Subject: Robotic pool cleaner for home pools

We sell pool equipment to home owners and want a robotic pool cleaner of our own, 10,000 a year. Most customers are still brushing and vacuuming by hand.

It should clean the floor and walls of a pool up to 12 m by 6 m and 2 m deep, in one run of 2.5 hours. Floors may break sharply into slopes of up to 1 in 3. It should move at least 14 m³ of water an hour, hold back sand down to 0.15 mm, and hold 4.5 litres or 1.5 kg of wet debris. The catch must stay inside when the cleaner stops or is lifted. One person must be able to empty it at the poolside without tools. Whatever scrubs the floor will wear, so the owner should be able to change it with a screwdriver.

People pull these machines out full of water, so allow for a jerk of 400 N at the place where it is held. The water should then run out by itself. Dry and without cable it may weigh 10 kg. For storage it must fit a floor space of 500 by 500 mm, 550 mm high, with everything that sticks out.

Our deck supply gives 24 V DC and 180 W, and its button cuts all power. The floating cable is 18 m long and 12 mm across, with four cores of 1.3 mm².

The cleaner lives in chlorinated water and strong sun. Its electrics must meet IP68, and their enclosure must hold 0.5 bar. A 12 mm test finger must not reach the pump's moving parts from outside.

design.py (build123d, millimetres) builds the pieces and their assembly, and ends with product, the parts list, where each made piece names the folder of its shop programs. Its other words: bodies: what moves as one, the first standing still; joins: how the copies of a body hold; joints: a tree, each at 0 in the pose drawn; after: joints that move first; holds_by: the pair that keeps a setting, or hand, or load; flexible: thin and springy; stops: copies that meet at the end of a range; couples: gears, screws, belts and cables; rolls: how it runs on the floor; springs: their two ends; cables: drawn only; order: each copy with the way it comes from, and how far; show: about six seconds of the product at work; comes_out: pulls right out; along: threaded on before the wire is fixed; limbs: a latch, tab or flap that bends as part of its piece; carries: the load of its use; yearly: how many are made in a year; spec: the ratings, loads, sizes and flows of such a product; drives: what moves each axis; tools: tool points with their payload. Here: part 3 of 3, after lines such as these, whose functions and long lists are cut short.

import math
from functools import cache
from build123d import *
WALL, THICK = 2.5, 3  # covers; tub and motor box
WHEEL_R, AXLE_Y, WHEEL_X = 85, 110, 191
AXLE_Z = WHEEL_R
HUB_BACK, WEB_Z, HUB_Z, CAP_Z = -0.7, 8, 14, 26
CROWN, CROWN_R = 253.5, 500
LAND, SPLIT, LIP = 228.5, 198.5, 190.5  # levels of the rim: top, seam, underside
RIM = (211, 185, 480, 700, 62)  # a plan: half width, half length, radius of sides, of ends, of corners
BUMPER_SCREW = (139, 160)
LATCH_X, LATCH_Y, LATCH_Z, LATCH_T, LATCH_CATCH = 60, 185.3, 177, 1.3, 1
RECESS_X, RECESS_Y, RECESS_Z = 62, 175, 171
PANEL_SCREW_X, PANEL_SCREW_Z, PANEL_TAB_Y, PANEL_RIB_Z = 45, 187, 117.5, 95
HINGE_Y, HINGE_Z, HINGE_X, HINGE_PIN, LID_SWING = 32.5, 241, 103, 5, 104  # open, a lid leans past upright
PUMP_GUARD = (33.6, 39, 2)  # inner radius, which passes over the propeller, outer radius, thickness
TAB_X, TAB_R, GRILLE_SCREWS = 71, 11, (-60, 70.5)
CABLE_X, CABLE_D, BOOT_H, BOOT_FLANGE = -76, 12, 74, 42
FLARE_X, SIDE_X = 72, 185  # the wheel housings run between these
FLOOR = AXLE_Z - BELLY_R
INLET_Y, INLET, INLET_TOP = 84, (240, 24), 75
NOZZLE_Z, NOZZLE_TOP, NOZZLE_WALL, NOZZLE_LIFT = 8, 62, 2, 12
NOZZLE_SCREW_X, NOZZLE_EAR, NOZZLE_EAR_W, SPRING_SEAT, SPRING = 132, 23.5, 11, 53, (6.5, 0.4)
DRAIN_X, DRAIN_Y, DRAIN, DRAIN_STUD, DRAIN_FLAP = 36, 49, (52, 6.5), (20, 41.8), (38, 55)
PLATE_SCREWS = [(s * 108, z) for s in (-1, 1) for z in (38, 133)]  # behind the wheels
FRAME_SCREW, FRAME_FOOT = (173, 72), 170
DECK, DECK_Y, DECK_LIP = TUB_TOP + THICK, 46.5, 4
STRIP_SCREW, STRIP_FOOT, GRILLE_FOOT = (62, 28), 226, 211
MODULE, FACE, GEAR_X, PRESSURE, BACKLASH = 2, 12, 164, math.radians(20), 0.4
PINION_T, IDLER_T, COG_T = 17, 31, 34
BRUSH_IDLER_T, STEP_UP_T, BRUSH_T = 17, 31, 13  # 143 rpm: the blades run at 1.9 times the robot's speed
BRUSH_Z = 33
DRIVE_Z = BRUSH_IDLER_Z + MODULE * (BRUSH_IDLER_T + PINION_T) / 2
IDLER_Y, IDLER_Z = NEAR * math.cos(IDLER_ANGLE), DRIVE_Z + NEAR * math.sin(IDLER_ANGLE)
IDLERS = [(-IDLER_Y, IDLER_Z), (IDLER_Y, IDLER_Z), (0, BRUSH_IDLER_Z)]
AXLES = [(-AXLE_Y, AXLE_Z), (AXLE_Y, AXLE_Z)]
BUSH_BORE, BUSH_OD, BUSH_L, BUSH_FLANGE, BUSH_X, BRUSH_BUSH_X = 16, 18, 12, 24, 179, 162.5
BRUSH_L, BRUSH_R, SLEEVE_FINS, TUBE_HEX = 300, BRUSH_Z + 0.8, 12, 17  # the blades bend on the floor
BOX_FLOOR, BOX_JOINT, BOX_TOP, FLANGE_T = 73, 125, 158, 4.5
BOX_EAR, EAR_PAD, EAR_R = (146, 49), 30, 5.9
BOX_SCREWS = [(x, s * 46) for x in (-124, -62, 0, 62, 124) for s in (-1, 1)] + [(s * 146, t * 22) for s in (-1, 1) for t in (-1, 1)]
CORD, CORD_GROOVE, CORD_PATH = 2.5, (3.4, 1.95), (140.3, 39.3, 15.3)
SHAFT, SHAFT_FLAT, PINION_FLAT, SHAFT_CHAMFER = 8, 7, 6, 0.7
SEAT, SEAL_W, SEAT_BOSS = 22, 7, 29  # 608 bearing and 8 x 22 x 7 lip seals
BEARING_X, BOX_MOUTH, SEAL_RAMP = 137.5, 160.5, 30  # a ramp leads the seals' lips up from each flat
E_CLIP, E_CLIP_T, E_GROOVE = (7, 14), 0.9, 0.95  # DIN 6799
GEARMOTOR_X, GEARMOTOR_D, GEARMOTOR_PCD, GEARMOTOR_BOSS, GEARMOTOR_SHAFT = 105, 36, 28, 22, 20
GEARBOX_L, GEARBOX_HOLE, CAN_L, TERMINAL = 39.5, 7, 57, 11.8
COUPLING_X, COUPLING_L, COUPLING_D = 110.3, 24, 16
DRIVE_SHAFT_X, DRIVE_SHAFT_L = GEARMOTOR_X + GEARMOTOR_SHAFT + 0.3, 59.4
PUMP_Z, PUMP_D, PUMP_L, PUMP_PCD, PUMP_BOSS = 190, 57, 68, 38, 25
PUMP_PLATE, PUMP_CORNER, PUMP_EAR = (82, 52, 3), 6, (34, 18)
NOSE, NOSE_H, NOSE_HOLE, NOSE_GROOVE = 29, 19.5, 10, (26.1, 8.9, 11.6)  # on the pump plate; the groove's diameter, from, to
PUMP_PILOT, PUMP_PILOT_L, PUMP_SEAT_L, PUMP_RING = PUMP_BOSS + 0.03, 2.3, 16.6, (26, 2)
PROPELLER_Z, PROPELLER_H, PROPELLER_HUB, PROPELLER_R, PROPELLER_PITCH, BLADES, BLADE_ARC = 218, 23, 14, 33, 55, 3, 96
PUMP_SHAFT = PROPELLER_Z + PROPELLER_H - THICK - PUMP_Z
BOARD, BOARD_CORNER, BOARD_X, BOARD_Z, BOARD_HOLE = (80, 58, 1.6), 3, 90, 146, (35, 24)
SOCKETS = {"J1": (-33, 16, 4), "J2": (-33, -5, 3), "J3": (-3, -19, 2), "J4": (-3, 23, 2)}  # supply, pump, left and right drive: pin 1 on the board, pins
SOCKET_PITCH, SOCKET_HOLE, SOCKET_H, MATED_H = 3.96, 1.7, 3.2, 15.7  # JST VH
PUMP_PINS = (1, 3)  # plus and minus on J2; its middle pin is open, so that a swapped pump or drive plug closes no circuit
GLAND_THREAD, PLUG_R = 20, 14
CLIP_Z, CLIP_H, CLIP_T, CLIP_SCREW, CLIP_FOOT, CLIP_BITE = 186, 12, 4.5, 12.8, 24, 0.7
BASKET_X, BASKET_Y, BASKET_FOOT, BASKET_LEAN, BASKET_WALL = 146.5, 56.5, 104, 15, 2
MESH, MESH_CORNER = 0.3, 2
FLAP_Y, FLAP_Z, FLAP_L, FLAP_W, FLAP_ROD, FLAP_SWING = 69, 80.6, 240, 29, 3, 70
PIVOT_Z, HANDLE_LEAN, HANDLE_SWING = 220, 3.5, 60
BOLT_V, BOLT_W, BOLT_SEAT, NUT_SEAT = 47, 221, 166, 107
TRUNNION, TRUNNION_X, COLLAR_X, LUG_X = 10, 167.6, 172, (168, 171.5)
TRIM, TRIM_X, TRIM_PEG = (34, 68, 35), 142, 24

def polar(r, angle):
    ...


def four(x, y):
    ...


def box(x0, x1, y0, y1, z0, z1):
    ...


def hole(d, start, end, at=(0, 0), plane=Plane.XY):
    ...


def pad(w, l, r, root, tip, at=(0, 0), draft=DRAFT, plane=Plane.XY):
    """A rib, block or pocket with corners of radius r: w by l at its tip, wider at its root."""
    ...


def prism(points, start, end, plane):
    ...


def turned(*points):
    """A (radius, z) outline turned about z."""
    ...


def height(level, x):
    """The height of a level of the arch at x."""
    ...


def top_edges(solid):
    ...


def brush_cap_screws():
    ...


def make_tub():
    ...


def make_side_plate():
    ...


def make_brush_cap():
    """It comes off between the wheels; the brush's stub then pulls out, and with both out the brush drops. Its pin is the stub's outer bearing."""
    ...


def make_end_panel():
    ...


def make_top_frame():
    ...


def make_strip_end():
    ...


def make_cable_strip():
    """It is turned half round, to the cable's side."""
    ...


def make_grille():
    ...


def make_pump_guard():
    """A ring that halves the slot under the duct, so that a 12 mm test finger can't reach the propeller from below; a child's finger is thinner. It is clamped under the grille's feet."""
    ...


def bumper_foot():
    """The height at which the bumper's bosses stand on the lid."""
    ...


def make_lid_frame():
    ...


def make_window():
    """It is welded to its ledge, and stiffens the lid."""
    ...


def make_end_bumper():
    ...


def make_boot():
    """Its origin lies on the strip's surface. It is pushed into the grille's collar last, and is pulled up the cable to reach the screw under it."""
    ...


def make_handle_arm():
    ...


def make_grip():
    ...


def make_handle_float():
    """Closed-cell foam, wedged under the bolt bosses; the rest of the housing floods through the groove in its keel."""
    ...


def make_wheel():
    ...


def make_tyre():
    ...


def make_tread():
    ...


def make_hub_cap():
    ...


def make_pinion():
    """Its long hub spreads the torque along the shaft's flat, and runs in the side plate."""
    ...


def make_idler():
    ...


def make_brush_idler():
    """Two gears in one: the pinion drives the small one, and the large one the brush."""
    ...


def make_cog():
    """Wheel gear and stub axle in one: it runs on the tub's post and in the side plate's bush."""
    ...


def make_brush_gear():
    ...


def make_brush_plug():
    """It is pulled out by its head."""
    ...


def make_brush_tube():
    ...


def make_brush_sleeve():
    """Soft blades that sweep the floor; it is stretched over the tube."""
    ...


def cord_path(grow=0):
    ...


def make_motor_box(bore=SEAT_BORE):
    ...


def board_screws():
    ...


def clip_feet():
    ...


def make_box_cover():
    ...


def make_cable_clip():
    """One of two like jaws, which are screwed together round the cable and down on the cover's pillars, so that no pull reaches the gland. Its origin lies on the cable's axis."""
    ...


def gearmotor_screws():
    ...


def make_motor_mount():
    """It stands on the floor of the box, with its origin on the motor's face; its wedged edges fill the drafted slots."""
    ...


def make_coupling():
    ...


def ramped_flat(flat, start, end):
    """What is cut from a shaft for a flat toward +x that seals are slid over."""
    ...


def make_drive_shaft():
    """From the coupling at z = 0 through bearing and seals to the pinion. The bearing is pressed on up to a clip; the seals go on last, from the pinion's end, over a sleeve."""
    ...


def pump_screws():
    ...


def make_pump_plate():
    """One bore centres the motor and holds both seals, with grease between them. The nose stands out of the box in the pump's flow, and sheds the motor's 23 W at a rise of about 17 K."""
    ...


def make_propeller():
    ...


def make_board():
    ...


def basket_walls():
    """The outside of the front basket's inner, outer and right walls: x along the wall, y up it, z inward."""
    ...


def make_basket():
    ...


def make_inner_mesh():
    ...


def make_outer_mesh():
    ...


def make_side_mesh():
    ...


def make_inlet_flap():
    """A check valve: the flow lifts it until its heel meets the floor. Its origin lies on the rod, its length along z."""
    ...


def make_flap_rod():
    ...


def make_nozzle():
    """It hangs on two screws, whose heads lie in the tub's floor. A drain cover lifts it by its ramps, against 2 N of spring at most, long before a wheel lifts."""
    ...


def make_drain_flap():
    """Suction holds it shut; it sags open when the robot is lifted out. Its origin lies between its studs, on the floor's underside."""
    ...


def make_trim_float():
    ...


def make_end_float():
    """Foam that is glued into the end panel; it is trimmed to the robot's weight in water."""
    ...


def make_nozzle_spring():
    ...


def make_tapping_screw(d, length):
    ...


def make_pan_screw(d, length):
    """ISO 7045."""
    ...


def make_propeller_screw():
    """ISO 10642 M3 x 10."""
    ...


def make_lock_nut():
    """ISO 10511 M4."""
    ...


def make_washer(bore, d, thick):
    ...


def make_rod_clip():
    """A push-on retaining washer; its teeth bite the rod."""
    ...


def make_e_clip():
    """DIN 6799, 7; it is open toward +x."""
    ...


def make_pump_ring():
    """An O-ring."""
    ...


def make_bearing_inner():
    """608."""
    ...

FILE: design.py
def make_bearing_outer():
    with BuildPart() as ring:
        add(turned((6.35, 0.3), (9.5, 0.3), (9.5, 0), (SEAT / 2, 0), (SEAT / 2, SEAL_W), (9.5, SEAL_W), (9.5, SEAL_W - 0.3), (6.35, SEAL_W - 0.3)))
    return ring.part


def make_lip_seal():
    """8 x 22 x 7; its open side, +z, faces the water."""
    r, room = SHAFT / 2, (SEAT - SHAFT) / 2
    case = [(0.93, 0), (1, 0.1), (1, 0.9), (0.93, 1), (0.76, 1), (0.72, 0.95), (0.72, 0.28)]
    lip = [(0.3, 0.28), (0.25, 0.42), (0.3, 0.56), (0.41, 0.62), (0.41, 0.7), (0.3, 0.76), (0.36, 0.8), (0.36, 0.88), (0.3, 0.95), (0.23, 0.95), (0, 0.72), (0.205, 0.28), (0.22, 0)]
    with BuildPart() as seal:
        add(turned(*[(r + a * room, b * SEAL_W) for a, b in case + lip]))
    return seal.part


def make_bush():
    """Its flange seats on z = 0."""
    bore, seat, end = BUSH_BORE / 2, BUSH_OD / 2, 1 - BUSH_L
    with BuildPart() as bush:
        add(turned((bore, end), (seat - 0.46, end), (seat, end + 0.8), (seat, 0), (BUSH_FLANGE / 2, 0), (BUSH_FLANGE / 2, 1), (bore + 0.3, 1), (bore, 0.7)))
    return bush.part


def make_box_seal():
    """An O-ring, as it lies in its groove."""
    path = cord_path().outer_wire().translate((0, 0, -CORD_GROOVE[1] / 2))
    with BuildPart() as ring:
        with BuildSketch(Plane(path @ 0, z_dir=path % 0)):
            Circle(CORD / 2)
        sweep(path=path)
    return ring.part


def gearbox_holes():
    return [polar(GEARMOTOR_PCD / 2, (k + 0.5) * math.pi / 2) for k in range(4)]


def make_gearbox():
    """Its front face lies on z = 0."""
    with BuildPart() as gearbox:
        add(hole(GEARMOTOR_D, -GEARBOX_L, 0))
        chamfer(gearbox.edges().filter_by(GeomType.CIRCLE), 0.4)
        add(hole(GEARMOTOR_BOSS, 0, 2.5))
        add([hole(SHAFT + 0.2, -GEARBOX_HOLE, 3), *[hole(3, -GEARBOX_HOLE, 1, at) for at in gearbox_holes()]], mode=Mode.SUBTRACT)
    return gearbox.part


def make_drive_motor():
    end = -GEARBOX_L - CAN_L
    with BuildPart() as motor:
        add(hole(GEARMOTOR_D - 0.2, end, -GEARBOX_L))
        fillet(motor.edges().group_by(Axis.Z)[0], 1)
        add([hole(11.5, end - 2, end), *[box(s * TERMINAL - 0.25, s * TERMINAL + 0.25, -1.6, 1.6, end - 6, end + 1) for s in (-1, 1)]])
    return motor.part


def make_gearbox_shaft():
    with BuildPart() as shaft:
        add(hole(SHAFT, -GEARBOX_HOLE, GEARMOTOR_SHAFT))
        chamfer(top_edges(shaft.part), 0.4)
        add(box(SHAFT_FLAT - SHAFT / 2, SHAFT, -SHAFT, SHAFT, GEARMOTOR_SHAFT - 15, GEARMOTOR_SHAFT + 1), mode=Mode.SUBTRACT)
    return shaft.part


def make_pump_motor():
    """Its front face lies on z = 0; the leads leave by a grommet on +x."""
    with BuildPart() as motor:
        add(hole(PUMP_D, -PUMP_L, 0))
        chamfer(motor.edges().filter_by(GeomType.CIRCLE), 1)
        add([hole(PUMP_BOSS, 0, 2), box(PUMP_D / 2 - 2, PUMP_D / 2 + 2, -5, 5, 4 - PUMP_L, 10 - PUMP_L)])
        add([hole(SHAFT + 0.2, -10, 3), *[hole(4, -8, 1, at) for at in pump_screws()]], mode=Mode.SUBTRACT)
    return motor.part


def make_pump_shaft():
    flat = PROPELLER_Z - PUMP_Z
    with BuildPart() as shaft:
        add(hole(SHAFT, -10, PUMP_SHAFT))
        chamfer(top_edges(shaft.part), 0.6)
        add([ramped_flat(SHAFT_FLAT, flat - 0.2, PUMP_SHAFT + 1), hole(3, PUMP_SHAFT - 10, PUMP_SHAFT + 1)], mode=Mode.SUBTRACT)
    return shaft.part


def spanner_flats(flats, low, high):
    with BuildPart() as part:
        with BuildSketch(Plane.XY.offset(low)):
            RegularPolygon(flats / 2, 6, major_radius=False)
        extrude(amount=high - low)
    return part.solid()


def make_gland_body():
    """M20 x 1.5; its sealing ring lies on z = 0."""
    r = GLAND_THREAD / 2
    with BuildPart() as body:
        add([spanner_flats(25, 1, 6.5), turned((0, -8), (r - 0.7, -8), (r, -7.3), (r, 1.5), (10.6, 1.5), (10.6, 17.8), (0, 17.8))])
        add([hole(13.8, -9, 7), hole(17.2, 6.5, 19)], mode=Mode.SUBTRACT)
    return body.part


def make_gland_seal():
    with BuildPart() as seal:
        add([turned((6.5, 6.5), (8.55, 6.5), (8.55, 18.9), (7.1, 25.1), (6.5, 25.1)), make_washer(GLAND_THREAD + 0.2, 25, 1)])
    return seal.part


def make_gland_dome():
    with BuildPart() as dome_nut:
        add([spanner_flats(25, 7.5, 17.3), turned((0, 7.5), (12, 7.5), (12, 18.9), (11.4, 22), (9.9, 24.9), (7.7, 27), (0, 27))])
        add(turned((0, 6), (10.65, 6), (10.65, 18.1), (8.6, 19), (7.2, 25.1), (7.2, 28), (0, 28)), mode=Mode.SUBTRACT)
    return dome_nut.part


def make_gland_locknut():
    with BuildPart() as nut:
        add(spanner_flats(26, -8, -2))
        Hole(GLAND_THREAD / 2 + 0.05)
    return nut.part


def make_plug():
    """Four pins; the cable leaves along -z."""
    with BuildPart() as plug:
        add(turned((0, 0), (7.5, 0), (10.5, 24), (11.5, 26), (11.5, 44), (PLUG_R, 44), (PLUG_R, 60), (10, 60), (10, 66), (8.5, 66), (8.5, 54), (0, 54)))
        add([hole(2.4, 53, 64, at) for at in four(3.9, 3.9)])
    return plug.part


def pin_row(pins, side, root, tip):
    return [pad(side, side, 0, root, tip, (0, -k * SOCKET_PITCH), 0) for k in range(pins)]


def along_pins(points, pins, less=0):
    """An (x, z) outline carried along a row of pins, which runs from the origin toward -y."""
    return prism(points, less - SOCKET_PITCH / 2, (pins - 0.5) * SOCKET_PITCH - less, Plane.XZ)


def make_socket(pins):
    """Its catch, on -x, also keys the plug."""
    with BuildPart() as header:
        add(along_pins([(-4.8, 0), (3.7, 0), (3.7, SOCKET_H), (-4.8, SOCKET_H)], pins))
        add(along_pins([(-4.8, 3), (-3.8, 3), (-3.8, 9.4), (-4.6, 9.4), (-5.4, 7.6), (-5.4, 7), (-4.8, 7)], pins, 1.5))
        add(pin_row(pins, 1.14, -3.4, 10.9))
    return header.part


def make_lead_plug(pins):
    latch = [(-3, 12), (-5.5, 12), (-5.5, 6.9), (-4.9, 6.9), (-4.9, 6.3), (-5.6, 5), (-6.4, 5), (-6.4, MATED_H), (-5.5, MATED_H), (-5.5, 13.2), (-3, 13.2)]
    with BuildPart() as plug:
        add([along_pins([(-3.6, SOCKET_H), (3.2, SOCKET_H), (3.2, MATED_H), (-3.6, MATED_H)], pins), along_pins(latch, pins, 2)])
        add([*pin_row(pins, 1.2, 0, 11.2), *pin_row(pins, 3, MATED_H + 1, MATED_H - 2)], mode=Mode.SUBTRACT)
    return plug.part


def make_desiccant():
    with BuildPart() as sachet:
        add(pad(24, 44, 3, 0, -8, draft=10))
    return sachet.part


# ---------------------------------------------------------------- where the pieces stand

HERE = Location()
DOWN = Rot(180, 0, 0)
HANDLE = Pos(0, 0, PIVOT_Z) * Rot(-HANDLE_LEAN, 0, 0)


def twins(*places):
    """The right or front places, then the left or rear ones."""
    return [side * place for side in (HERE, Rot(0, 0, 180)) for place in places or [HERE]]


def facing(origin, way, spin=0):
    """A place whose z points that way."""
    return Plane(origin, z_dir=way).location * Rot(0, 0, spin)


def across(x, at, spin=0):
    """A place at (y, z) whose z points along +x and whose x points down."""
    return Pos(x, *at) * Rot(0, 90, 0) * Rot(0, 0, spin)


def meshing(driver, driver_teeth, driver_spin, at, teeth):
    """How far a gear is turned so that its teeth lie in the gaps of its driver."""
    line = math.degrees(math.atan2(at[0] - driver[0], driver[1] - at[1]))
    return line + 180 + 180 / teeth - (driver_spin - line) * driver_teeth / teeth


def copies(piece, places):
    return [place * piece for place in places]


DRIVE, BRUSH = (0, DRIVE_Z), (0, BRUSH_Z)
IDLER_SPINS = [meshing(DRIVE, PINION_T, 0, at, teeth) for at, teeth in zip(IDLERS, (IDLER_T, IDLER_T, BRUSH_IDLER_T))]
COG_SPINS = [meshing(idler, IDLER_T, spin, axle, COG_T) for idler, spin, axle in zip(IDLERS, IDLER_SPINS, AXLES)]
BRUSH_SPIN = meshing(IDLERS[2], STEP_UP_T, IDLER_SPINS[2], BRUSH, BRUSH_T) + 4 * 360 / BRUSH_T
WHEELS = twins(*[across(WHEEL_X, axle, spin) for axle, spin in zip(AXLES, COG_SPINS)])  # right front, right rear, left rear, left front
GEARMOTORS = twins(across(GEARMOTOR_X, DRIVE, 45))
MOUNT = Plane((GEARMOTOR_X, *DRIVE), x_dir=(0, 1, 0), z_dir=(1, 0, 0)).location
FLAP = Plane((0, -FLAP_Y, FLAP_Z), x_dir=(0, 1, 0), z_dir=(1, 0, 0)).location
GLAND = Pos(CABLE_X, 0, BOX_TOP)
CLIPS = [Pos(CABLE_X, 0, CLIP_Z) * side for side in twins()]
NOZZLE_SCREWS = twins(*[Pos(s * NOZZLE_SCREW_X, -INLET_Y, NOZZLE_EAR) for s in (-1, 1)])
PIVOT = across(TRUNNION_X, (0, PIVOT_Z)) * DOWN
BOARD_PLACE = Pos(BOARD_X, 0, BOARD_Z) * DOWN
SUPPLY_SOCKET, PUMP_SOCKET, *MOTOR_SOCKETS = [BOARD_PLACE * Pos(x, y, BOARD[2]) for x, y, _ in SOCKETS.values()]
PLUG = facing((40, 300, PLUG_R), (1, 0, 0))
BOLTS = [HANDLE * place for place in twins(*[across(0, (s * BOLT_V, BOLT_W)) for s in (-1, 1)])]
BASKET_WAY = (0, -math.sin(math.radians(BASKET_LEAN)), math.cos(math.radians(BASKET_LEAN)))

if __name__ == "__main__":
    inner, outer, side = (plane.offset(-MESH) for plane in basket_walls())
    other_side = Plane(side.origin - Vector(2 * side.origin.X, 0, 0), x_dir=side.x_dir, z_dir=(side.z_dir.X, 0, -side.z_dir.Z)).offset(-MESH)
    screw = cache(make_tapping_screw)
    assembly = Compound(children=[
        HERE * make_tub(),  # Tub-1
        *copies(make_side_plate(), twins()),  # Side plate
        *copies(make_brush_cap(), twins()),  # Brush cap
        *copies(make_end_panel(), twins()),  # End panel
        *copies(make_end_float(), twins()),  # End float
        HERE * make_top_frame(),  # Top frame-1
        HERE * make_strip_end(),  # Strip end-1
        Rot(0, 0, 180) * make_cable_strip(),  # Cable strip-1
        HERE * make_grille(),  # Grille-1
        Pos(Z=GRILLE_FOOT - PUMP_GUARD[2]) * make_pump_guard(),  # Pump guard-1
        Pos(CABLE_X, 0, height(CROWN, CABLE_X)) * make_boot(),  # Boot-1
        *copies(make_trim_float(), twins(Pos(TRIM_X, 0, DECK))),  # Trim float
        *copies(make_lid_frame(), twins()),  # Lid frame
        *copies(make_window(), twins()),  # Window
        *copies(make_end_bumper(), twins()),  # End bumper
        *copies(make_handle_arm(), [HANDLE * place for place in twins()]),  # Handle arm
        HANDLE * make_grip(),  # Grip-1
        *copies(make_handle_float(), [HANDLE * place for place in twins()]),  # Handle float

        *copies(make_wheel(), WHEELS),  # Wheel
        *copies(make_tyre(), WHEELS),  # Tyre
        *copies(make_tread(), WHEELS),  # Tread
        *copies(make_hub_cap(), WHEELS),  # Hub cap
        *copies(make_cog(), [place * Pos(Z=GEAR_X - WHEEL_X) for place in WHEELS]),  # Cog
        *copies(make_idler(), twins(*[across(GEAR_X, at, spin) for at, spin in zip(IDLERS[:2], IDLER_SPINS)])),  # Idler
        *copies(make_pinion(), twins(across(GEAR_X, DRIVE))),  # Pinion
        across(GEAR_X, IDLERS[2], IDLER_SPINS[2]) * make_brush_idler(),  # Brush idler-1
        across(GEAR_X, BRUSH, BRUSH_SPIN) * make_brush_gear(),  # Brush gear-1
        across(-GEAR_X, BRUSH, BRUSH_SPIN) * DOWN * make_brush_plug(),  # Brush plug-1
        across(0, BRUSH, BRUSH_SPIN) * make_brush_tube(),  # Brush tube-1
        across(0, BRUSH, BRUSH_SPIN) * make_brush_sleeve(),  # Brush sleeve-1
        *copies(make_bush(), twins(*[across(BUSH_X, axle) * DOWN for axle in AXLES])),  # Wheel bush
        *copies(make_bush(), twins(across(BRUSH_BUSH_X, BRUSH))),  # Brush bush
        HERE * make_motor_box(),  # Motor box-1
        HERE * make_box_cover(),  # Box cover-1
        HERE * make_box_seal(),  # Box seal-1
        *copies(make_motor_mount(), twins(MOUNT)),  # Motor mount
        *copies(make_gearbox(), GEARMOTORS),  # Gearbox
        *copies(make_drive_motor(), GEARMOTORS),  # Drive motor
        *copies(make_gearbox_shaft(), twins(across(GEARMOTOR_X, DRIVE))),  # Gearbox shaft
        *copies(make_coupling(), twins(across(COUPLING_X, DRIVE))),  # Coupling
        *copies(make_drive_shaft(), twins(across(DRIVE_SHAFT_X, DRIVE))),  # Drive shaft
        *copies(make_e_clip(), twins(across(BEARING_X + SEAL_W, DRIVE))),  # Shaft clip
        *copies(make_bearing_inner(), twins(across(BEARING_X, DRIVE))),  # Bearing inner ring
        *copies(make_bearing_outer(), twins(across(BEARING_X, DRIVE))),  # Bearing outer ring
        *copies(make_lip_seal(), twins(*[across(BOX_MOUTH - 0.1 - k * SEAL_W, DRIVE) for k in (2, 1)])),  # Drive seal
        *copies(make_lip_seal(), [Pos(Z=PUMP_Z + PUMP_SEAT_L - k * SEAL_W) for k in (1, 2)]),  # Pump seal
        Pos(Z=PUMP_Z + sum(NOSE_GROOVE[1:]) / 2) * make_pump_ring(),  # Pump ring-1
        Pos(Z=PUMP_Z) * make_pump_motor(),  # Pump motor-1
        Pos(Z=PUMP_Z) * make_pump_shaft(),  # Pump shaft-1
        Pos(Z=PUMP_Z) * make_pump_plate(),  # Pump plate-1
        Pos(Z=PROPELLER_Z) * make_propeller(),  # Propeller-1
        BOARD_PLACE * make_board(),  # Board-1
        SUPPLY_SOCKET * make_socket(4),  # Supply socket-1
        SUPPLY_SOCKET * make_lead_plug(4),  # Supply plug-1
        PUMP_SOCKET * make_socket(3),  # Pump socket-1
        PUMP_SOCKET * make_lead_plug(3),  # Pump plug-1
        *copies(make_socket(2), MOTOR_SOCKETS),  # Motor socket
        *copies(make_lead_plug(2), MOTOR_SOCKETS),  # Motor plug
        Pos(-118, 0, BOX_TOP - THICK) * make_desiccant(),  # Desiccant-1
        GLAND * make_gland_body(),  # Gland body-1
        GLAND * make_gland_seal(),  # Gland seal-1
        GLAND * make_gland_dome(),  # Gland dome-1
        GLAND * Pos(Z=2 - THICK) * make_gland_locknut(),  # Gland locknut-1
        *copies(make_cable_clip(), CLIPS),  # Cable clip
        PLUG * make_plug(),  # Plug-1
        *copies(make_basket(), twins()),  # Basket
        *copies(make_inner_mesh(), twins(inner.location)),  # Inner mesh
        *copies(make_outer_mesh(), twins(outer.location)),  # Outer mesh
        *copies(make_side_mesh(), twins(side.location, other_side.location)),  # Side mesh
        *copies(make_inlet_flap(), twins(FLAP)),  # Inlet flap
        *copies(make_flap_rod(), twins(FLAP)),  # Flap rod
        *copies(make_rod_clip(), twins(*[FLAP * turn * Pos(Z=BASKET_X + 0.15) for turn in (HERE, DOWN)])),  # Rod clip
        *copies(make_nozzle(), twins()),  # Nozzle
        *copies(make_nozzle_spring(), [place * Pos(Z=WALL) for place in NOZZLE_SCREWS]),  # Nozzle spring
        *copies(make_drain_flap(), twins(*[Pos(s * DRAIN_X, DRAIN_STUD[1], FLOOR) for s in (-1, 1)])),  # Drain flap
        *copies(screw(4.2, 45), [place * DOWN for place in NOZZLE_SCREWS]),  # Nozzle screw
        *copies(screw(4.2, 16), twins(*[across(SIDE_X + THICK, at) for at in PLATE_SCREWS])),  # Plate screw
        *copies(screw(3.5, 13), twins(*[across(SIDE_X + THICK, at) for at in brush_cap_screws()])),  # Brush cap screw
        *copies(screw(4.2, 16), twins(*[facing((s * PANEL_SCREW_X, -RECESS_Y, PANEL_SCREW_Z), (0, -1, 0)) for s in (-1, 1)])),  # Upper panel screw
        *copies(screw(4.2, 16), twins(*[Pos(s * PANEL_SCREW_X, -PANEL_TAB_Y, FLOOR - WALL) * DOWN for s in (-1, 1)])),  # Lower panel screw
        *copies(screw(4.2, 16), [Pos(*at, FRAME_FOOT + THICK) for at in four(*FRAME_SCREW)]),  # Frame screw
        *copies(screw(4.2, 16), [Pos(*at, BOX_JOINT) for at in four(*BOX_EAR)]),  # Ear screw
        *copies(screw(3.5, 13), [Pos(*at, BOX_JOINT + FLANGE_T) for at in BOX_SCREWS]),  # Cover screw
        *copies(screw(3.5, 13), [Pos(*at, STRIP_FOOT + WALL) for at in four(*STRIP_SCREW)]),  # Strip screw
        *copies(screw(3.5, 13), [Pos(x, 0, GRILLE_FOOT + WALL) for x in GRILLE_SCREWS]),  # Grille screw
        *copies(screw(3.5, 13), [Pos(*at, PUMP_Z) * DOWN for at in four(*PUMP_EAR)]),  # Pump plate screw
        *copies(screw(2.9, 9.5), [Pos(*at, BOARD_Z - BOARD[2]) * DOWN for at in board_screws()]),  # Board screw
        *copies(screw(2.9, 9.5), twins(*[Pos(s * BUMPER_SCREW[0], -BUMPER_SCREW[1], bumper_foot() + WALL) for s in (-1, 1)])),  # Bumper screw
        *copies(make_washer(6.4, 18, 1.6), [place * Pos(Z=HUB_Z) for place in WHEELS]),  # Wheel washer
        *copies(screw(5.5, 16), [place * Pos(Z=HUB_Z + 1.6) for place in WHEELS]),  # Wheel screw
        *copies(make_e_clip(), twins(PIVOT)),  # Pivot clip
        *copies(screw(4.8, 25), twins(PIVOT * Pos(Z=E_GROOVE))),  # Pivot screw
        *copies(make_pan_screw(4, 70), [place * Pos(Z=BOLT_SEAT) for place in BOLTS]),  # Handle bolt
        *copies(make_lock_nut(), [place * Pos(Z=NUT_SEAT) * DOWN * Rot(0, 0, 90) for place in BOLTS]),  # Handle nut
        *copies(make_pan_screw(3, 8), twins(*[MOUNT * Pos(*at, THICK) for at in gearmotor_screws()])),  # Gearbox screw
        *copies(make_pan_screw(4, 10), [Pos(*at, PUMP_Z + PUMP_PLATE[2]) for at in pump_screws()]),  # Pump screw
        Pos(Z=PROPELLER_Z + PROPELLER_H) * make_propeller_screw(),  # Propeller screw-1
        *copies(screw(4.2, 16), [place * facing((CLIP_SCREW, -CLIP_T - 0.1, CLIP_H / 2), (0, -1, 0)) for place in CLIPS]),  # Clip screw
        *copies(screw(4.2, 16), [Pos(*at, CLIP_Z + THICK) for at in clip_feet()]),  # Clip foot screw
    ])


# ---------------------------------------------------------------- the product

def made(material, finish, *names, **more):
    return {name: {"folder": name.lower().replace(" ", "_"), "material": material, "finish": finish, **more} for name in names}


def stainless(size, *names):
    return {name: {"bought": size, "material": "stainless steel 316", "finish": "stainless steel"} for name in names}


def unit(name, material, finish, grams, **more):
    return {"bought": name, "material": material, "finish": finish, "grams": grams, **more}


def tapped(d, pitch, places, start, end, male=False):
    return [{"male": male, "d": d, "pitch": pitch, "from": [*at, start], "to": [*at, end]} for at in places]


def of(name, *numbers):
    return [f"{name}-{n}" for n in numbers]


def first(name, count, after=0):
    return of(name, *range(after + 1, after + count + 1))


def put(names, way=None, travel=40):
    return {"put": names, "from": list(way), "travel": travel} if way else {"put": names}


def from_sides(name, count, travel=40, way=(1, 0, 0)):
    """The first copies come from that way, their twins from the other."""
    return [put(first(name, count, k * count), (s * way[0], s * way[1], way[2]), travel) for k, s in enumerate((1, -1))]


def hinge(name, at, axis=(1, 0, 0), on="frame", **more):
    return {"name": name, "type": "hinge", "on": on, "moves": name, "at": list(at), "axis": list(axis), **more}


def gears(follower, driver, teeth, driver_teeth, *between):
    return {"follows": follower, "drive": driver, "ratio": -driver_teeth / teeth, "between": list(between)}


def lead(d, finish, *points):
    """A cable through points of the frame; it leaves and arrives along its first and last stretch."""
    spots = [Vector(p) for p in points]
    stretches = [(b - a).normalized() for a, b in zip(spots, spots[1:])]
    ways = [stretches[0], *[a + b for a, b in zip(stretches, stretches[1:])], stretches[-1]]
    return {"d": d, "finish": finish, "through": [["frame", list(p), list(w.normalized())] for p, w in zip(spots, ways)]}


def socket(name, pin):
    """The last points of a wire: up into its plug."""
    x, y, _ = SOCKETS[name]
    return [(BOARD_X + x, pin * SOCKET_PITCH - y, BOARD_Z - BOARD[2] - MATED_H + up) for up in (-1.5, 2)]


BLUE, GREY, ORANGE, BLACK, WHITE = "#232c8c plastic", "#9aa5ad plastic", "#f08a30 plastic", "black plastic", "white plastic"
GEARMOTOR = "planetary gear motor 36 mm, 24 V, 60 rpm, 3 N m"
PUMP = "brushless motor 57 mm with driver, 24 V, 75 W, 2800 rpm, 0.25 N m"
CABLE_GLAND = "cable gland M20 x 1.5, cable 7 to 13 mm, nylon, IP68"
UP, UNDER = (0, 0, 1), (0, 0, -1)
HANDS, ENDS = ((1, "right", 1), (2, "left", -1)), ((1, "front", -1), (2, "rear", 1))  # copy, name, sign of x or y
CORNERS = ((1, "right", "front", 1, -1), (2, "right", "rear", 1, 1), (3, "left", "rear", -1, 1), (4, "left", "front", -1, -1))
HANDLE_STOPS = {s: HANDLE_LEAN + s * HANDLE_SWING for s in (-1, 1)}
LATCH_ROOT, LATCH_SWING = SPLIT - 2.5, 4.8
BOOT_TOP = height(CROWN, CABLE_X) + BOOT_H
TAB = TERMINAL / math.sqrt(2)
CORES = ("red plastic", BLACK, WHITE, "green plastic")

product = {
    "name": "Robotic pool cleaner",
    "yearly": 10000,
    "pieces": {
        **made("ASA", GREY, "Tub", "Side plate", "Brush cap", "Nozzle"),
        **made("ASA", BLUE, "End panel", "Top frame", "Strip end", "Cable strip", "Grille", "Lid frame", "End bumper"),
        **made("ASA", ORANGE, "Handle arm", "Grip", "Wheel"),
        **made("ASA", "#dddddd plastic", "Hub cap"),
        **made("PC", "clear", "Window"),
        **made("rubber EPDM", "black rubber", "Tyre", "Boot", "Drain flap"),
        **made("TPE", "#a6a9ab plastic", "Tread", "Brush sleeve"),
        **made("foam", WHITE, "Handle float", "Trim float", "End float"),
        **made("acetal (POM)", WHITE, "Cog", "Pinion", "Idler", "Brush idler", "Brush gear", "Brush plug"),  # nylon would swell and jam in water
        **made("PVC", GREY, "Brush tube", "Inlet flap"),
        **made("PBT-GF30", BLACK, "Motor box", "Box cover"),
        **made("PA6-GF30", BLACK, "Motor mount", "Propeller", "Cable clip"),
        **made("PP", "#b9c8f0 plastic", "Basket"),
        **made("fabric", "#3c4478 plastic", "Inner mesh", "Outer mesh", "Side mesh"),  # polypropylene mesh of 100 microns
        **made("sintered stainless steel", "stainless steel", "Coupling"),
        **made("stainless steel 316", "stainless steel", "Drive shaft", "Flap rod", "Pump guard"),
        **made("stainless steel 304", "stainless steel", "Nozzle spring"),
        **made("aluminium 6061-T6", "anodised aluminium", "Pump plate"),
        **made("FR4", "green", "Board"),
        "Gearbox": unit(GEARMOTOR, "steel and zinc", "steel", 181.7, threads=tapped(3, 0.5, gearbox_holes(), 0, -GEARBOX_HOLE)),
        "Drive motor": unit(GEARMOTOR, "zinc steel", "grey zinc steel", 215),
        "Gearbox shaft": unit(GEARMOTOR, "steel C45", "steel", 11),
        "Pump motor": unit(PUMP, "steel and aluminium", "black paint", 720, threads=tapped(4, 0.7, pump_screws(), 0, -8)),
        "Pump shaft": unit(PUMP, "stainless steel 316", "stainless steel", 22, threads=tapped(3, 0.5, [(0, 0)], PUMP_SHAFT, PUMP_SHAFT - 10)),
        "Bearing inner ring": {"bought": "BEARING 608"},
        "Bearing outer ring": {"bought": "BEARING 608"},
        # The seals are ordered with stainless springs, and the machine screws of motors and propeller with a locking patch
        **{name: unit("rotary shaft seal 8 x 22 x 7, type A, nbr", "rubber", "black rubber", 5.1) for name in ("Drive seal", "Pump seal")},
        **{name: unit("flanged plain bush 16 x 18 x 12, flange 24, plastic", "filled pa6 with solid lubricant", "dark grey plastic", 1.22) for name in ("Wheel bush", "Brush bush")},
        "Box seal": unit("O-ring 215 x 2.5, EPDM 70", "rubber EPDM", "black rubber", 3.8),
        "Gland body": unit(CABLE_GLAND, "pa6", "light grey", 6.5, threads=tapped(GLAND_THREAD, 1.5, [(0, 0)], 1, -8, True)),
        "Gland seal": unit(CABLE_GLAND, "rubber", "black", 2.1),
        "Gland dome": unit(CABLE_GLAND, "pa6", "light grey", 4.2),
        "Gland locknut": unit(CABLE_GLAND, "pa6", "light grey", 2, threads=tapped(GLAND_THREAD, 1.5, [(0, 0)], -2, -8)),
        "Pump ring": {"bought": "ORING 26x2", "material": "rubber EPDM", "finish": "black rubber"},
        **{name: {"bought": "DIN6799 7", "material": "stainless spring steel 301", "finish": "stainless steel", "flexible": True} for name in ("Shaft clip", "Pivot clip")},
        "Rod clip": unit("push-on retaining washer for a plain 3 mm shaft, 9.7 across", "stainless spring steel 301", "stainless steel", 0.1, flexible=True),
        "Plug": unit("four-pin cable plug with screw terminals, 30 V, 10 A, IP67", "pa6", BLACK, 32),
        **{f"{name} socket": unit(f"board header JST B{pins}P-VH, 250 V, 10 A", "tinned brass in pa66", WHITE, 0.4 * pins) for name, pins in (("Supply", 4), ("Pump", 3), ("Motor", 2))},
        **{f"{name} plug": unit(f"latching plug JST VHR-{pins}N with crimp contacts, 250 V, 10 A", "pa66", WHITE, 0.5 * pins) for name, pins in (("Supply", 4), ("Pump", 3), ("Motor", 2))},
        "Desiccant": unit("silica gel sachet 5 g", "paper", WHITE, 5.5),
        "Wheel washer": unit("large washer ISO7093 M6, 18 x 1.6, A4", "stainless steel 316", "stainless steel", 2.8),
        **stainless("TAPPING 4.2x16", "Plate screw", "Upper panel screw", "Lower panel screw", "Frame screw", "Ear screw", "Clip screw", "Clip foot screw"),
        **stainless("TAPPING 4.2x45", "Nozzle screw"),
        **stainless("TAPPING 3.5x13", "Cover screw", "Strip screw", "Grille screw", "Pump plate screw", "Brush cap screw"),
        **stainless("TAPPING 2.9x9.5", "Board screw", "Bumper screw"),
        **stainless("TAPPING 5.5x16", "Wheel screw"),
        **stainless("TAPPING 4.8x25", "Pivot screw"),
        "Handle bolt": unit("long pan head screw DIN 7985, M4 by 70, A4", "stainless steel 316", "stainless steel", 6.5, threads=tapped(4, 0.7, [(0, 0)], 0, -70, True)),
        **stainless("ISO7045 M4x10", "Pump screw"),
        **stainless("ISO7045 M3x8", "Gearbox screw"),
        **stainless("ISO10642 M3x10", "Propeller screw"),
        **stainless("ISO10511 M4", "Handle nut"),
    },
    "bodies": {
        "frame": ["Tub-1"],
        **{f"{hand} drive": [f"{name}-{n}" for name in ("Gearbox shaft", "Coupling", "Drive shaft", "Shaft clip", "Bearing inner ring", "Pinion")] for n, hand, _ in HANDS},
        **{f"{hand} {end} idler": of("Idler", n) for n, hand, end, *_ in CORNERS},
        **{f"{hand} {end} wheel": [f"{name}-{n}" for name in ("Cog", "Wheel", "Tyre", "Tread", "Hub cap", "Wheel washer", "Wheel screw")] for n, hand, end, *_ in CORNERS},
        "brush idler": ["Brush idler-1"],
        "brush": ["Brush gear-1", "Brush plug-1", "Brush tube-1", "Brush sleeve-1"],
        "propeller": ["Pump shaft-1", "Propeller-1", "Propeller screw-1"],
        "handle": ["Grip-1", *[copy for name in ("Handle arm", "Handle float", "Pivot clip", "Pivot screw") for copy in first(name, 2)], *first("Handle bolt", 4), *first("Handle nut", 4)],
        **{f"{end} lid": [f"Lid frame-{n}", f"Window-{n}", f"End bumper-{n}", *of("Bumper screw", 2 * n - 1, 2 * n)] for n, end, _ in ENDS},
        **{f"{end} basket": [f"Basket-{n}", f"Inner mesh-{n}", f"Outer mesh-{n}", f"Flap rod-{n}", *of("Side mesh", 2 * n - 1, 2 * n), *of("Rod clip", 2 * n - 1, 2 * n)] for n, end, _ in ENDS},
        **{f"{end} flap": of("Inlet flap", n) for n, end, _ in ENDS},
        **{f"{end} nozzle": of("Nozzle", n) for n, end, _ in ENDS},
    },
    "joins": [
        *[join for n in range(1, 5) for join in (
            [f"Tyre-{n}", f"Wheel-{n}", "press"], [f"Tread-{n}", f"Tyre-{n}", "press"], [f"Hub cap-{n}", f"Wheel-{n}", "snap"],
            [f"Wheel bush-{n}", f"Side plate-{(n + 1) // 2}", "press"], [f"Drive seal-{n}", "Motor box-1", "press"],
            [f"Drain flap-{n}", "Tub-1", "snap"], [f"Side mesh-{n}", f"Basket-{(n + 1) // 2}", "weld"], [f"Rod clip-{n}", f"Flap rod-{(n + 1) // 2}", "clamp"])],
        *[join for n in (1, 2) for join in (
            [f"Brush bush-{n}", "Tub-1", "press"], [f"Bearing outer ring-{n}", "Motor box-1", "press"], [f"Bearing inner ring-{n}", f"Drive shaft-{n}", "press"],
            [f"Shaft clip-{n}", f"Drive shaft-{n}", "snap"], [f"Pivot clip-{n}", f"Handle arm-{n}", "snap"],
            [f"Pump seal-{n}", "Pump plate-1", "press"], [f"Window-{n}", f"Lid frame-{n}", "weld"], [f"Trim float-{n}", "Top frame-1", "press"], [f"End float-{n}", f"End panel-{n}", "glue"],
            [f"Inner mesh-{n}", f"Basket-{n}", "weld"], [f"Outer mesh-{n}", f"Basket-{n}", "weld"])],
        *[join for name, n in (("Supply", 1), ("Pump", 1), ("Motor", 1), ("Motor", 2)) for join in (
            [f"{name} socket-{n}", "Board-1", "solder"], [f"{name} plug-{n}", f"{name} socket-{n}", "snap"])],
        ["Brush sleeve-1", "Brush tube-1", "press"], ["Boot-1", "Grille-1", "snap"], ["Desiccant-1", "Box cover-1", "glue"],
        ["Strip end-1", "Top frame-1", "snap"], ["Cable strip-1", "Top frame-1", "snap"],
    ],
    "joints": [
        *[hinge(f"{hand} drive", (sx * GEAR_X, *DRIVE)) for _, hand, sx in HANDS],
        *[hinge(f"{hand} {end} idler", (sx * GEAR_X, sy * IDLER_Y, IDLER_Z)) for _, hand, end, sx, sy in CORNERS],
        *[hinge(f"{hand} {end} wheel", (sx * BUSH_X, sy * AXLE_Y, AXLE_Z)) for _, hand, end, sx, sy in CORNERS],
        hinge("brush idler", (GEAR_X, *IDLERS[2])),
        hinge("brush", (0, *BRUSH)),
        hinge("propeller", (0, 0, PUMP_Z), UP),
        hinge("handle", (0, 0, PIVOT_Z), range=list(HANDLE_STOPS.values()), holds_by="posed"),  # in water its floats point it upward; on land it lies on a stop
        *[hinge(f"{end} lid", (0, sy * HINGE_Y, HINGE_Z), (sy, 0, 0), range=[0, LID_SWING], holds_by="hand", after={f"{end} latch": LATCH_SWING, "handle": HANDLE_STOPS[sy]}) for _, end, sy in ENDS],
        # a basket rests on its chimney, and the shut lid keeps it there against the flow
        *[{"name": f"{end} basket", "type": "slide", "on": "frame", "moves": f"{end} basket", "at": [0, sy * INLET_Y, INLET_TOP], "axis": [0, -sy * BASKET_WAY[1], BASKET_WAY[2]],
           "range": [0, 200], "comes_out": True, "holds_by": "hand", "after": {f"{end} latch": LATCH_SWING, "handle": HANDLE_STOPS[sy], f"{end} lid": LID_SWING}} for _, end, sy in ENDS],
        *[hinge(f"{end} flap", (0, sy * FLAP_Y, FLAP_Z), (sy, 0, 0), f"{end} basket", range=[0, FLAP_SWING], holds_by="load") for _, end, sy in ENDS],
        *[{"name": f"{end} nozzle", "type": "slide", "on": "frame", "moves": f"{end} nozzle", "at": [0, sy * INLET_Y, NOZZLE_TOP], "axis": list(UP), "range": [0, NOZZLE_LIFT]} for _, end, sy in ENDS],
    ],
    "limbs": [{"name": f"{end} latch", "of": f"End bumper-{n}", "box": [[-LATCH_X - 2, -RIM[1] - 2, LATCH_Z - 1], [LATCH_X + 2, -RECESS_Y, LATCH_ROOT]],
               "at": [0, sy * (LATCH_Y - LATCH_T / 2), LATCH_ROOT], "axis": [sy, 0, 0], "range": [0, LATCH_SWING]} for n, end, sy in ENDS],
    "stops": [
        *[{"joint": "handle", "at": at, "between": ["Handle arm-1", "Top frame-1"]} for at in HANDLE_STOPS.values()],
        *[stop for n, end, _ in ENDS for stop in (
            *[{"joint": f"{end} lid", "at": at, "between": [f"Lid frame-{n}", "Top frame-1"]} for at in (0, LID_SWING)],
            {"joint": f"{end} basket", "at": 0, "between": [f"Basket-{n}", "Tub-1"]},
            *[{"joint": f"{end} flap", "at": at, "between": [f"Inlet flap-{n}", f"Basket-{n}"]} for at in (0, FLAP_SWING)],
            {"joint": f"{end} nozzle", "at": 0, "between": [f"Nozzle-{n}", f"Nozzle screw-{2 * n}"]}, {"joint": f"{end} nozzle", "at": NOZZLE_LIFT, "between": [f"Nozzle-{n}", "Tub-1"]})],
    ],
    "couples": [
        *[couple for n, hand, front, rear in ((1, "right", 1, 2), (2, "left", 4, 3)) for couple in (
            gears(f"{hand} front idler", f"{hand} front wheel", IDLER_T, COG_T, f"Idler-{front}", f"Cog-{front}"),
            gears(f"{hand} drive", f"{hand} front idler", PINION_T, IDLER_T, f"Pinion-{n}", f"Idler-{front}"),
            gears(f"{hand} rear idler", f"{hand} drive", IDLER_T, PINION_T, f"Idler-{rear}", f"Pinion-{n}"),
            gears(f"{hand} rear wheel", f"{hand} rear idler", COG_T, IDLER_T, f"Cog-{rear}", f"Idler-{rear}"))],
        gears("brush idler", "right drive", BRUSH_IDLER_T, PINION_T, "Brush idler-1", "Pinion-1"),
        gears("brush", "brush idler", BRUSH_T, STEP_UP_T, "Brush gear-1", "Brush idler-1"),
    ],
    "rolls": {"along": [0, -1, 0], "wheels": [[f"{hand} {end} wheel", f"Tread-{n}"] for n, hand, end, *_ in CORNERS]},
    "springs": [{"copy": f"Nozzle spring-{2 * n - 1 + k}", "from": ["frame", [-sy * s * NOZZLE_SCREW_X, sy * INLET_Y, SPRING_SEAT]],
                 "to": [f"{end} nozzle", [-sy * s * NOZZLE_SCREW_X, sy * INLET_Y, NOZZLE_EAR + WALL]]} for n, end, sy in ENDS for k, s in enumerate((-1, 1))],
    "drives": [
        # 3 N m at 60 rpm, geared down 2:1 at 90%; each motor turns both wheels of its side, and the right one the brush too
        *[{"joint": f"{hand} front wheel", "by": [f"Gearbox-{n}", f"Gearbox shaft-{n}"], "rated": 5.4, "peak": 5.4, "speed": 180, "brake": False} for n, hand, _ in HANDS],
        {"joint": "propeller", "by": ["Pump motor-1", "Pump shaft-1"], "rated": 0.25, "peak": 0.3, "speed": 16800, "brake": False},
    ],
    "tools": [{"on": f"Basket-{n}", "at": [0, sy * INLET_Y, 120], "payload_kg": 0.75} for n, _, sy in ENDS],  # wet debris
    "carries": [{"on": ["Grip-1"], "newtons": 400, "way": list(UP)}],  # for a moment, as it is jerked out full of water
    # Electrics. The supply stands on the deck and is left out; its button is the stop, and cuts all power.
    # 24 V, 7.5 A: plug, floating cable, gland, J1.1 and J1.2, fuse F1 (7 A), surge diode and bulk capacitor.
    # 5 V, 20 mA: regulator U1, for the gate driver U7. 3.3 V, 10 mA: regulator U5, for the controller U2 and the gyroscope and tilt sensor U6.
    # Pump motor, 4 A: J2.1 and J2.3, switched by Q1; a shunt tells U2 when it runs dry or jams.
    # Left and right gear motors, limited to their rated 1 A: J3 and J4, H-bridges U3 and U4. There are no brakes or encoders.
    # J1.3 and J1.4: programme from the supply, and fault lamp to it.
    "cables": [
        lead(CABLE_D, "#d9dadb plastic", (CABLE_X, 0, BOX_TOP - 8), (CABLE_X, 0, CLIP_Z), (CABLE_X, 0, BOOT_TOP - 20), (CABLE_X, 0, BOOT_TOP - 8), (-86, 12, 341), (-116, 38, 335),
             (-122, 86, 307), (-70, 165, 252), (-40, 235, 150), (-70, 275, 70), (-40, 300, PLUG_R + 4), (10, 300, PLUG_R), (40, 300, PLUG_R)),  # 18 m long and limp, so that the rear lid pushes it aside
        *[lead(2.4, colour, (CABLE_X + dx, dy, BOX_TOP - 7), (CABLE_X + dx, dy, BOX_TOP - 11), (CABLE_X + 16, dy - 6, 127 + 3 * k), (-28, -26, 127 + 3 * k), (0, -31.7, 127 + 3 * k), (24, -27, 126 + 2.6 * k),
               (48, k * SOCKET_PITCH - 17, 120.5), *socket("J1", k)) for k, (colour, (dx, dy)) in enumerate(zip(CORES, four(2, 2)))],
        *[lead(2.4, CORES[k], (PUMP_D / 2 + 2, 4 * k - 2, PUMP_Z - PUMP_L + 7), (PUMP_D / 2 + 6, 4 * k - 2, PUMP_Z - PUMP_L + 7), (49, 8 * k + 3, 120.5), *socket("J2", pin - 1)) for k, pin in enumerate(PUMP_PINS)],
        # the gear motors' leads have 100 mm of slack, to lift the cover by
        *[lead(1.8, CORES[k], (s * 4, s * t * TAB, DRIVE_Z - t * TAB), (s * 4, s * t * TAB - s * 5, DRIVE_Z - t * TAB), (s * 4 + 5, -s * 23, DRIVE_Z - t * TAB), (30, -s * 26, DRIVE_Z + 6 - 4 * t),
               (76, -s * (23 - 2 * t), 117 - 2 * t), *socket(name, k)) for name, s in (("J4", 1), ("J3", -1)) for k, t in enumerate((-s, s))],
    ],
    # The cable is clamped over the gland, is threaded through deck, grille and boot as they go on, and its plug is wired last; the drives' plugs go in as the cover is lowered
    "order": [
        *[{"group": f"{hand} gear motor", "steps": [
            put([f"Gearbox-{n}", f"Drive motor-{n}", f"Gearbox shaft-{n}"]), put(of("Motor mount", n), (sx, 0, 0)),
            put(first("Gearbox screw", 4, 4 * n - 4), (sx, 0, 0)), put(of("Coupling", n), (sx, 0, 0))]} for n, hand, sx in HANDS],
        *[{"group": f"{hand} shaft", "steps": [
            put(of("Drive shaft", n)), put(of("Shaft clip", n), UP), put([f"Bearing inner ring-{n}", f"Bearing outer ring-{n}"], (-sx, 0, 0))]} for n, hand, sx in HANDS],
        {"group": "pump", "steps": [
            put(["Pump plate-1"]), put(["Pump seal-1"], UNDER), put(["Pump seal-2"], UNDER), put(["Pump ring-1"], UP), put(["Pump motor-1", "Pump shaft-1"], UNDER, 60), put(first("Pump screw", 4), UP)]},
        {"group": "board", "steps": [put(["Board-1"]), put(["Supply socket-1", "Pump socket-1", *first("Motor socket", 2)], UNDER)]},
        {"group": "cover", "steps": [
            put(["Box cover-1"]), put(["Gland body-1", "Gland seal-1", "Gland dome-1"], UP), put(["Gland locknut-1"], UNDER),
            *from_sides("Cable clip", 1, way=(0, -1, 0)), *from_sides("Clip screw", 1, way=(0, -1, 0)), put(first("Clip foot screw", 2), UP),
            put(["@pump"], UNDER, 120), put(first("Pump plate screw", 4), UNDER, 90), put(["@board"], UNDER), put(first("Board screw", 4), UNDER),
            put(["Supply plug-1", "Pump plug-1", *first("Motor plug", 2)], UNDER), put(["Desiccant-1"], UNDER)]},
        {"group": "motor box", "steps": [
            put(["Motor box-1"]), *[put([f"@{hand} gear motor"], UP, 60) for _, hand, _ in HANDS], *[put([f"@{hand} shaft"], (sx, 0, 0)) for _, hand, sx in HANDS],
            *[put(of("Drive seal", 2 * n - k), (sx, 0, 0), 50) for n, _, sx in HANDS for k in (1, 0)], put(["Box seal-1"], UP), put(["@cover"], UP), put(first("Cover screw", len(BOX_SCREWS)), UP, 50),
            put(["Propeller-1"], UP), put(["Propeller screw-1"], UP)]},
        {"group": "brush", "steps": [put(["Brush tube-1"]), put(["Brush sleeve-1"], (1, 0, 0), BRUSH_L + 10)]},
        *[{"group": f"{end} panel", "steps": [put(of("End panel", n)), put(of("End float", n), (0, -sy, 0))]} for n, end, sy in ENDS],
        *[{"group": f"{hand} plate", "steps": [put(of("Side plate", n)), put(of("Wheel bush", 2 * n - 1, 2 * n), (-sx, 0, 0))]} for n, hand, sx in HANDS],
        *[{"group": f"{hand} {end} wheel", "steps": [put(of("Wheel", n)), put(of("Tyre", n), (sx, 0, 0)), put(of("Tread", n), (-sx, 0, 0))]} for n, hand, end, sx, _ in CORNERS],
        *[{"group": f"{end} lid", "steps": [put(of("Lid frame", n)), put(of("Window", n), UP), put(of("End bumper", n), UP, 60), put(of("Bumper screw", 2 * n - 1, 2 * n), UP)]} for n, end, _ in ENDS],
        *[{"group": f"{end} basket", "steps": [
            put(of("Basket", n)), put(of("Side mesh", 2 * n - 1), (-sy, 0, 0)), put(of("Side mesh", 2 * n), (sy, 0, 0)), put(of("Inner mesh", n), (0, -sy, 0)), put(of("Outer mesh", n), (0, sy, 0), 60),
            put(of("Inlet flap", n), UP, 180), put(of("Flap rod", n), (1, 0, 0), 310), put(of("Rod clip", 2 * n - 1), (-sy, 0, 0)), put(of("Rod clip", 2 * n), (sy, 0, 0))]} for n, end, sy in ENDS],
        *[{"group": f"{hand} arm", "steps": [put(of("Handle arm", n)), put(of("Pivot screw", n), (-sx, 0, 0))]} for n, hand, sx in HANDS],
        put(["Tub-1"]), put(first("Drain flap", 4), UNDER), put(first("Nozzle spring", 4), UNDER), put(first("Nozzle", 2), UNDER, 60), put(first("Nozzle screw", 4), UNDER, 60),
        *[put([f"@{end} panel"], (0, sy, 0), 100) for _, end, sy in ENDS], *from_sides("Upper panel screw", 2, 30, (0, -1, 0)), put(first("Lower panel screw", 4), UNDER), *from_sides("Brush bush", 1),
        put(["@motor box"], UP, 140), put(first("Ear screw", 4), UP, 100), *from_sides("Pinion", 1), put(["Brush idler-1"], (1, 0, 0)), *from_sides("Idler", 2), *from_sides("Cog", 2),
        *[put([f"@{hand} plate"], (sx, 0, 0)) for _, hand, sx in HANDS], *from_sides("Plate screw", 4),
        put(["Top frame-1"], UP, 130), put(first("Frame screw", 4), UP, 70),
        *[put([f"@{hand} {end} wheel"], (sx, 0, 0)) for _, hand, end, sx, _ in CORNERS], *from_sides("Wheel washer", 2), *from_sides("Wheel screw", 2), *from_sides("Hub cap", 2),
        put(["@brush"], UNDER, 70), put(["Brush gear-1"], (1, 0, 0), 90), put(["Brush plug-1"], (-1, 0, 0), 90), *from_sides("Brush cap", 1, 45), *from_sides("Brush cap screw", 2, 50),
        *[put([f"@{end} basket"], (0, -sy * BASKET_WAY[1], BASKET_WAY[2]), 200) for _, end, sy in ENDS],
        put(["@left arm"], (-1, 0, 0), 60), put(["Handle float-2"], (1, 0, 0)), put(["Grip-1"], (1, 0, 0), 100), put(["Handle float-1"], (1, 0, 0), 100),
        put(["@right arm"], (1, 0, 0), 60), *from_sides("Handle nut", 2, 50, (-1, 0, 0)), *from_sides("Handle bolt", 2, 110),
        put(first("Pivot clip", 2), UP), put(first("Trim float", 2), UP), *[put([f"@{end} lid"], UP, 75) for _, end, _ in ENDS],
        # the handle lies on a stop while strips and grille are screwed down
        put(["Strip end-1", "Cable strip-1"], UP, 50), put(first("Strip screw", 4), UP, 50), put(["Pump guard-1"], UP, 50), put(["Grille-1"], UP, 50), put(first("Grille screw", 2), UP, 60), put(["Boot-1"], UP), put(["Plug-1"], UP),
    ],
    "show": [
        {"move": {"roll": 400, "propeller": 5400, "front flap": FLAP_SWING, "rear flap": FLAP_SWING, "handle": -40}, "seconds": 1.5, "steady": True},
        {"move": {"roll": 0, "propeller": 10800, "handle": 45}, "seconds": 1.5, "steady": True},
        {"move": {"front flap": 0, "rear flap": 0, "handle": HANDLE_STOPS[-1], "front latch": LATCH_SWING}, "seconds": 0.8},
        {"move": {"front lid": LID_SWING}, "seconds": 0.9},
        {"move": {"front basket": 190}, "seconds": 1.3},
    ],
    "spec": {"grams": 9000, "volts": 24, "watts": 180, "ip": 68, "loads": [{"in": "Motor box-1", "bar": 0.5}], "flows": [
        {"of": "water", "bar": 0.03, "in": [0, sy * INLET_Y, NOZZLE_Z + 4], "out": [0, sy * 29, CROWN - 12], "open": {f"{end} flap": FLAP_SWING}, "bore": 10} for _, end, sy in ENDS]},
}
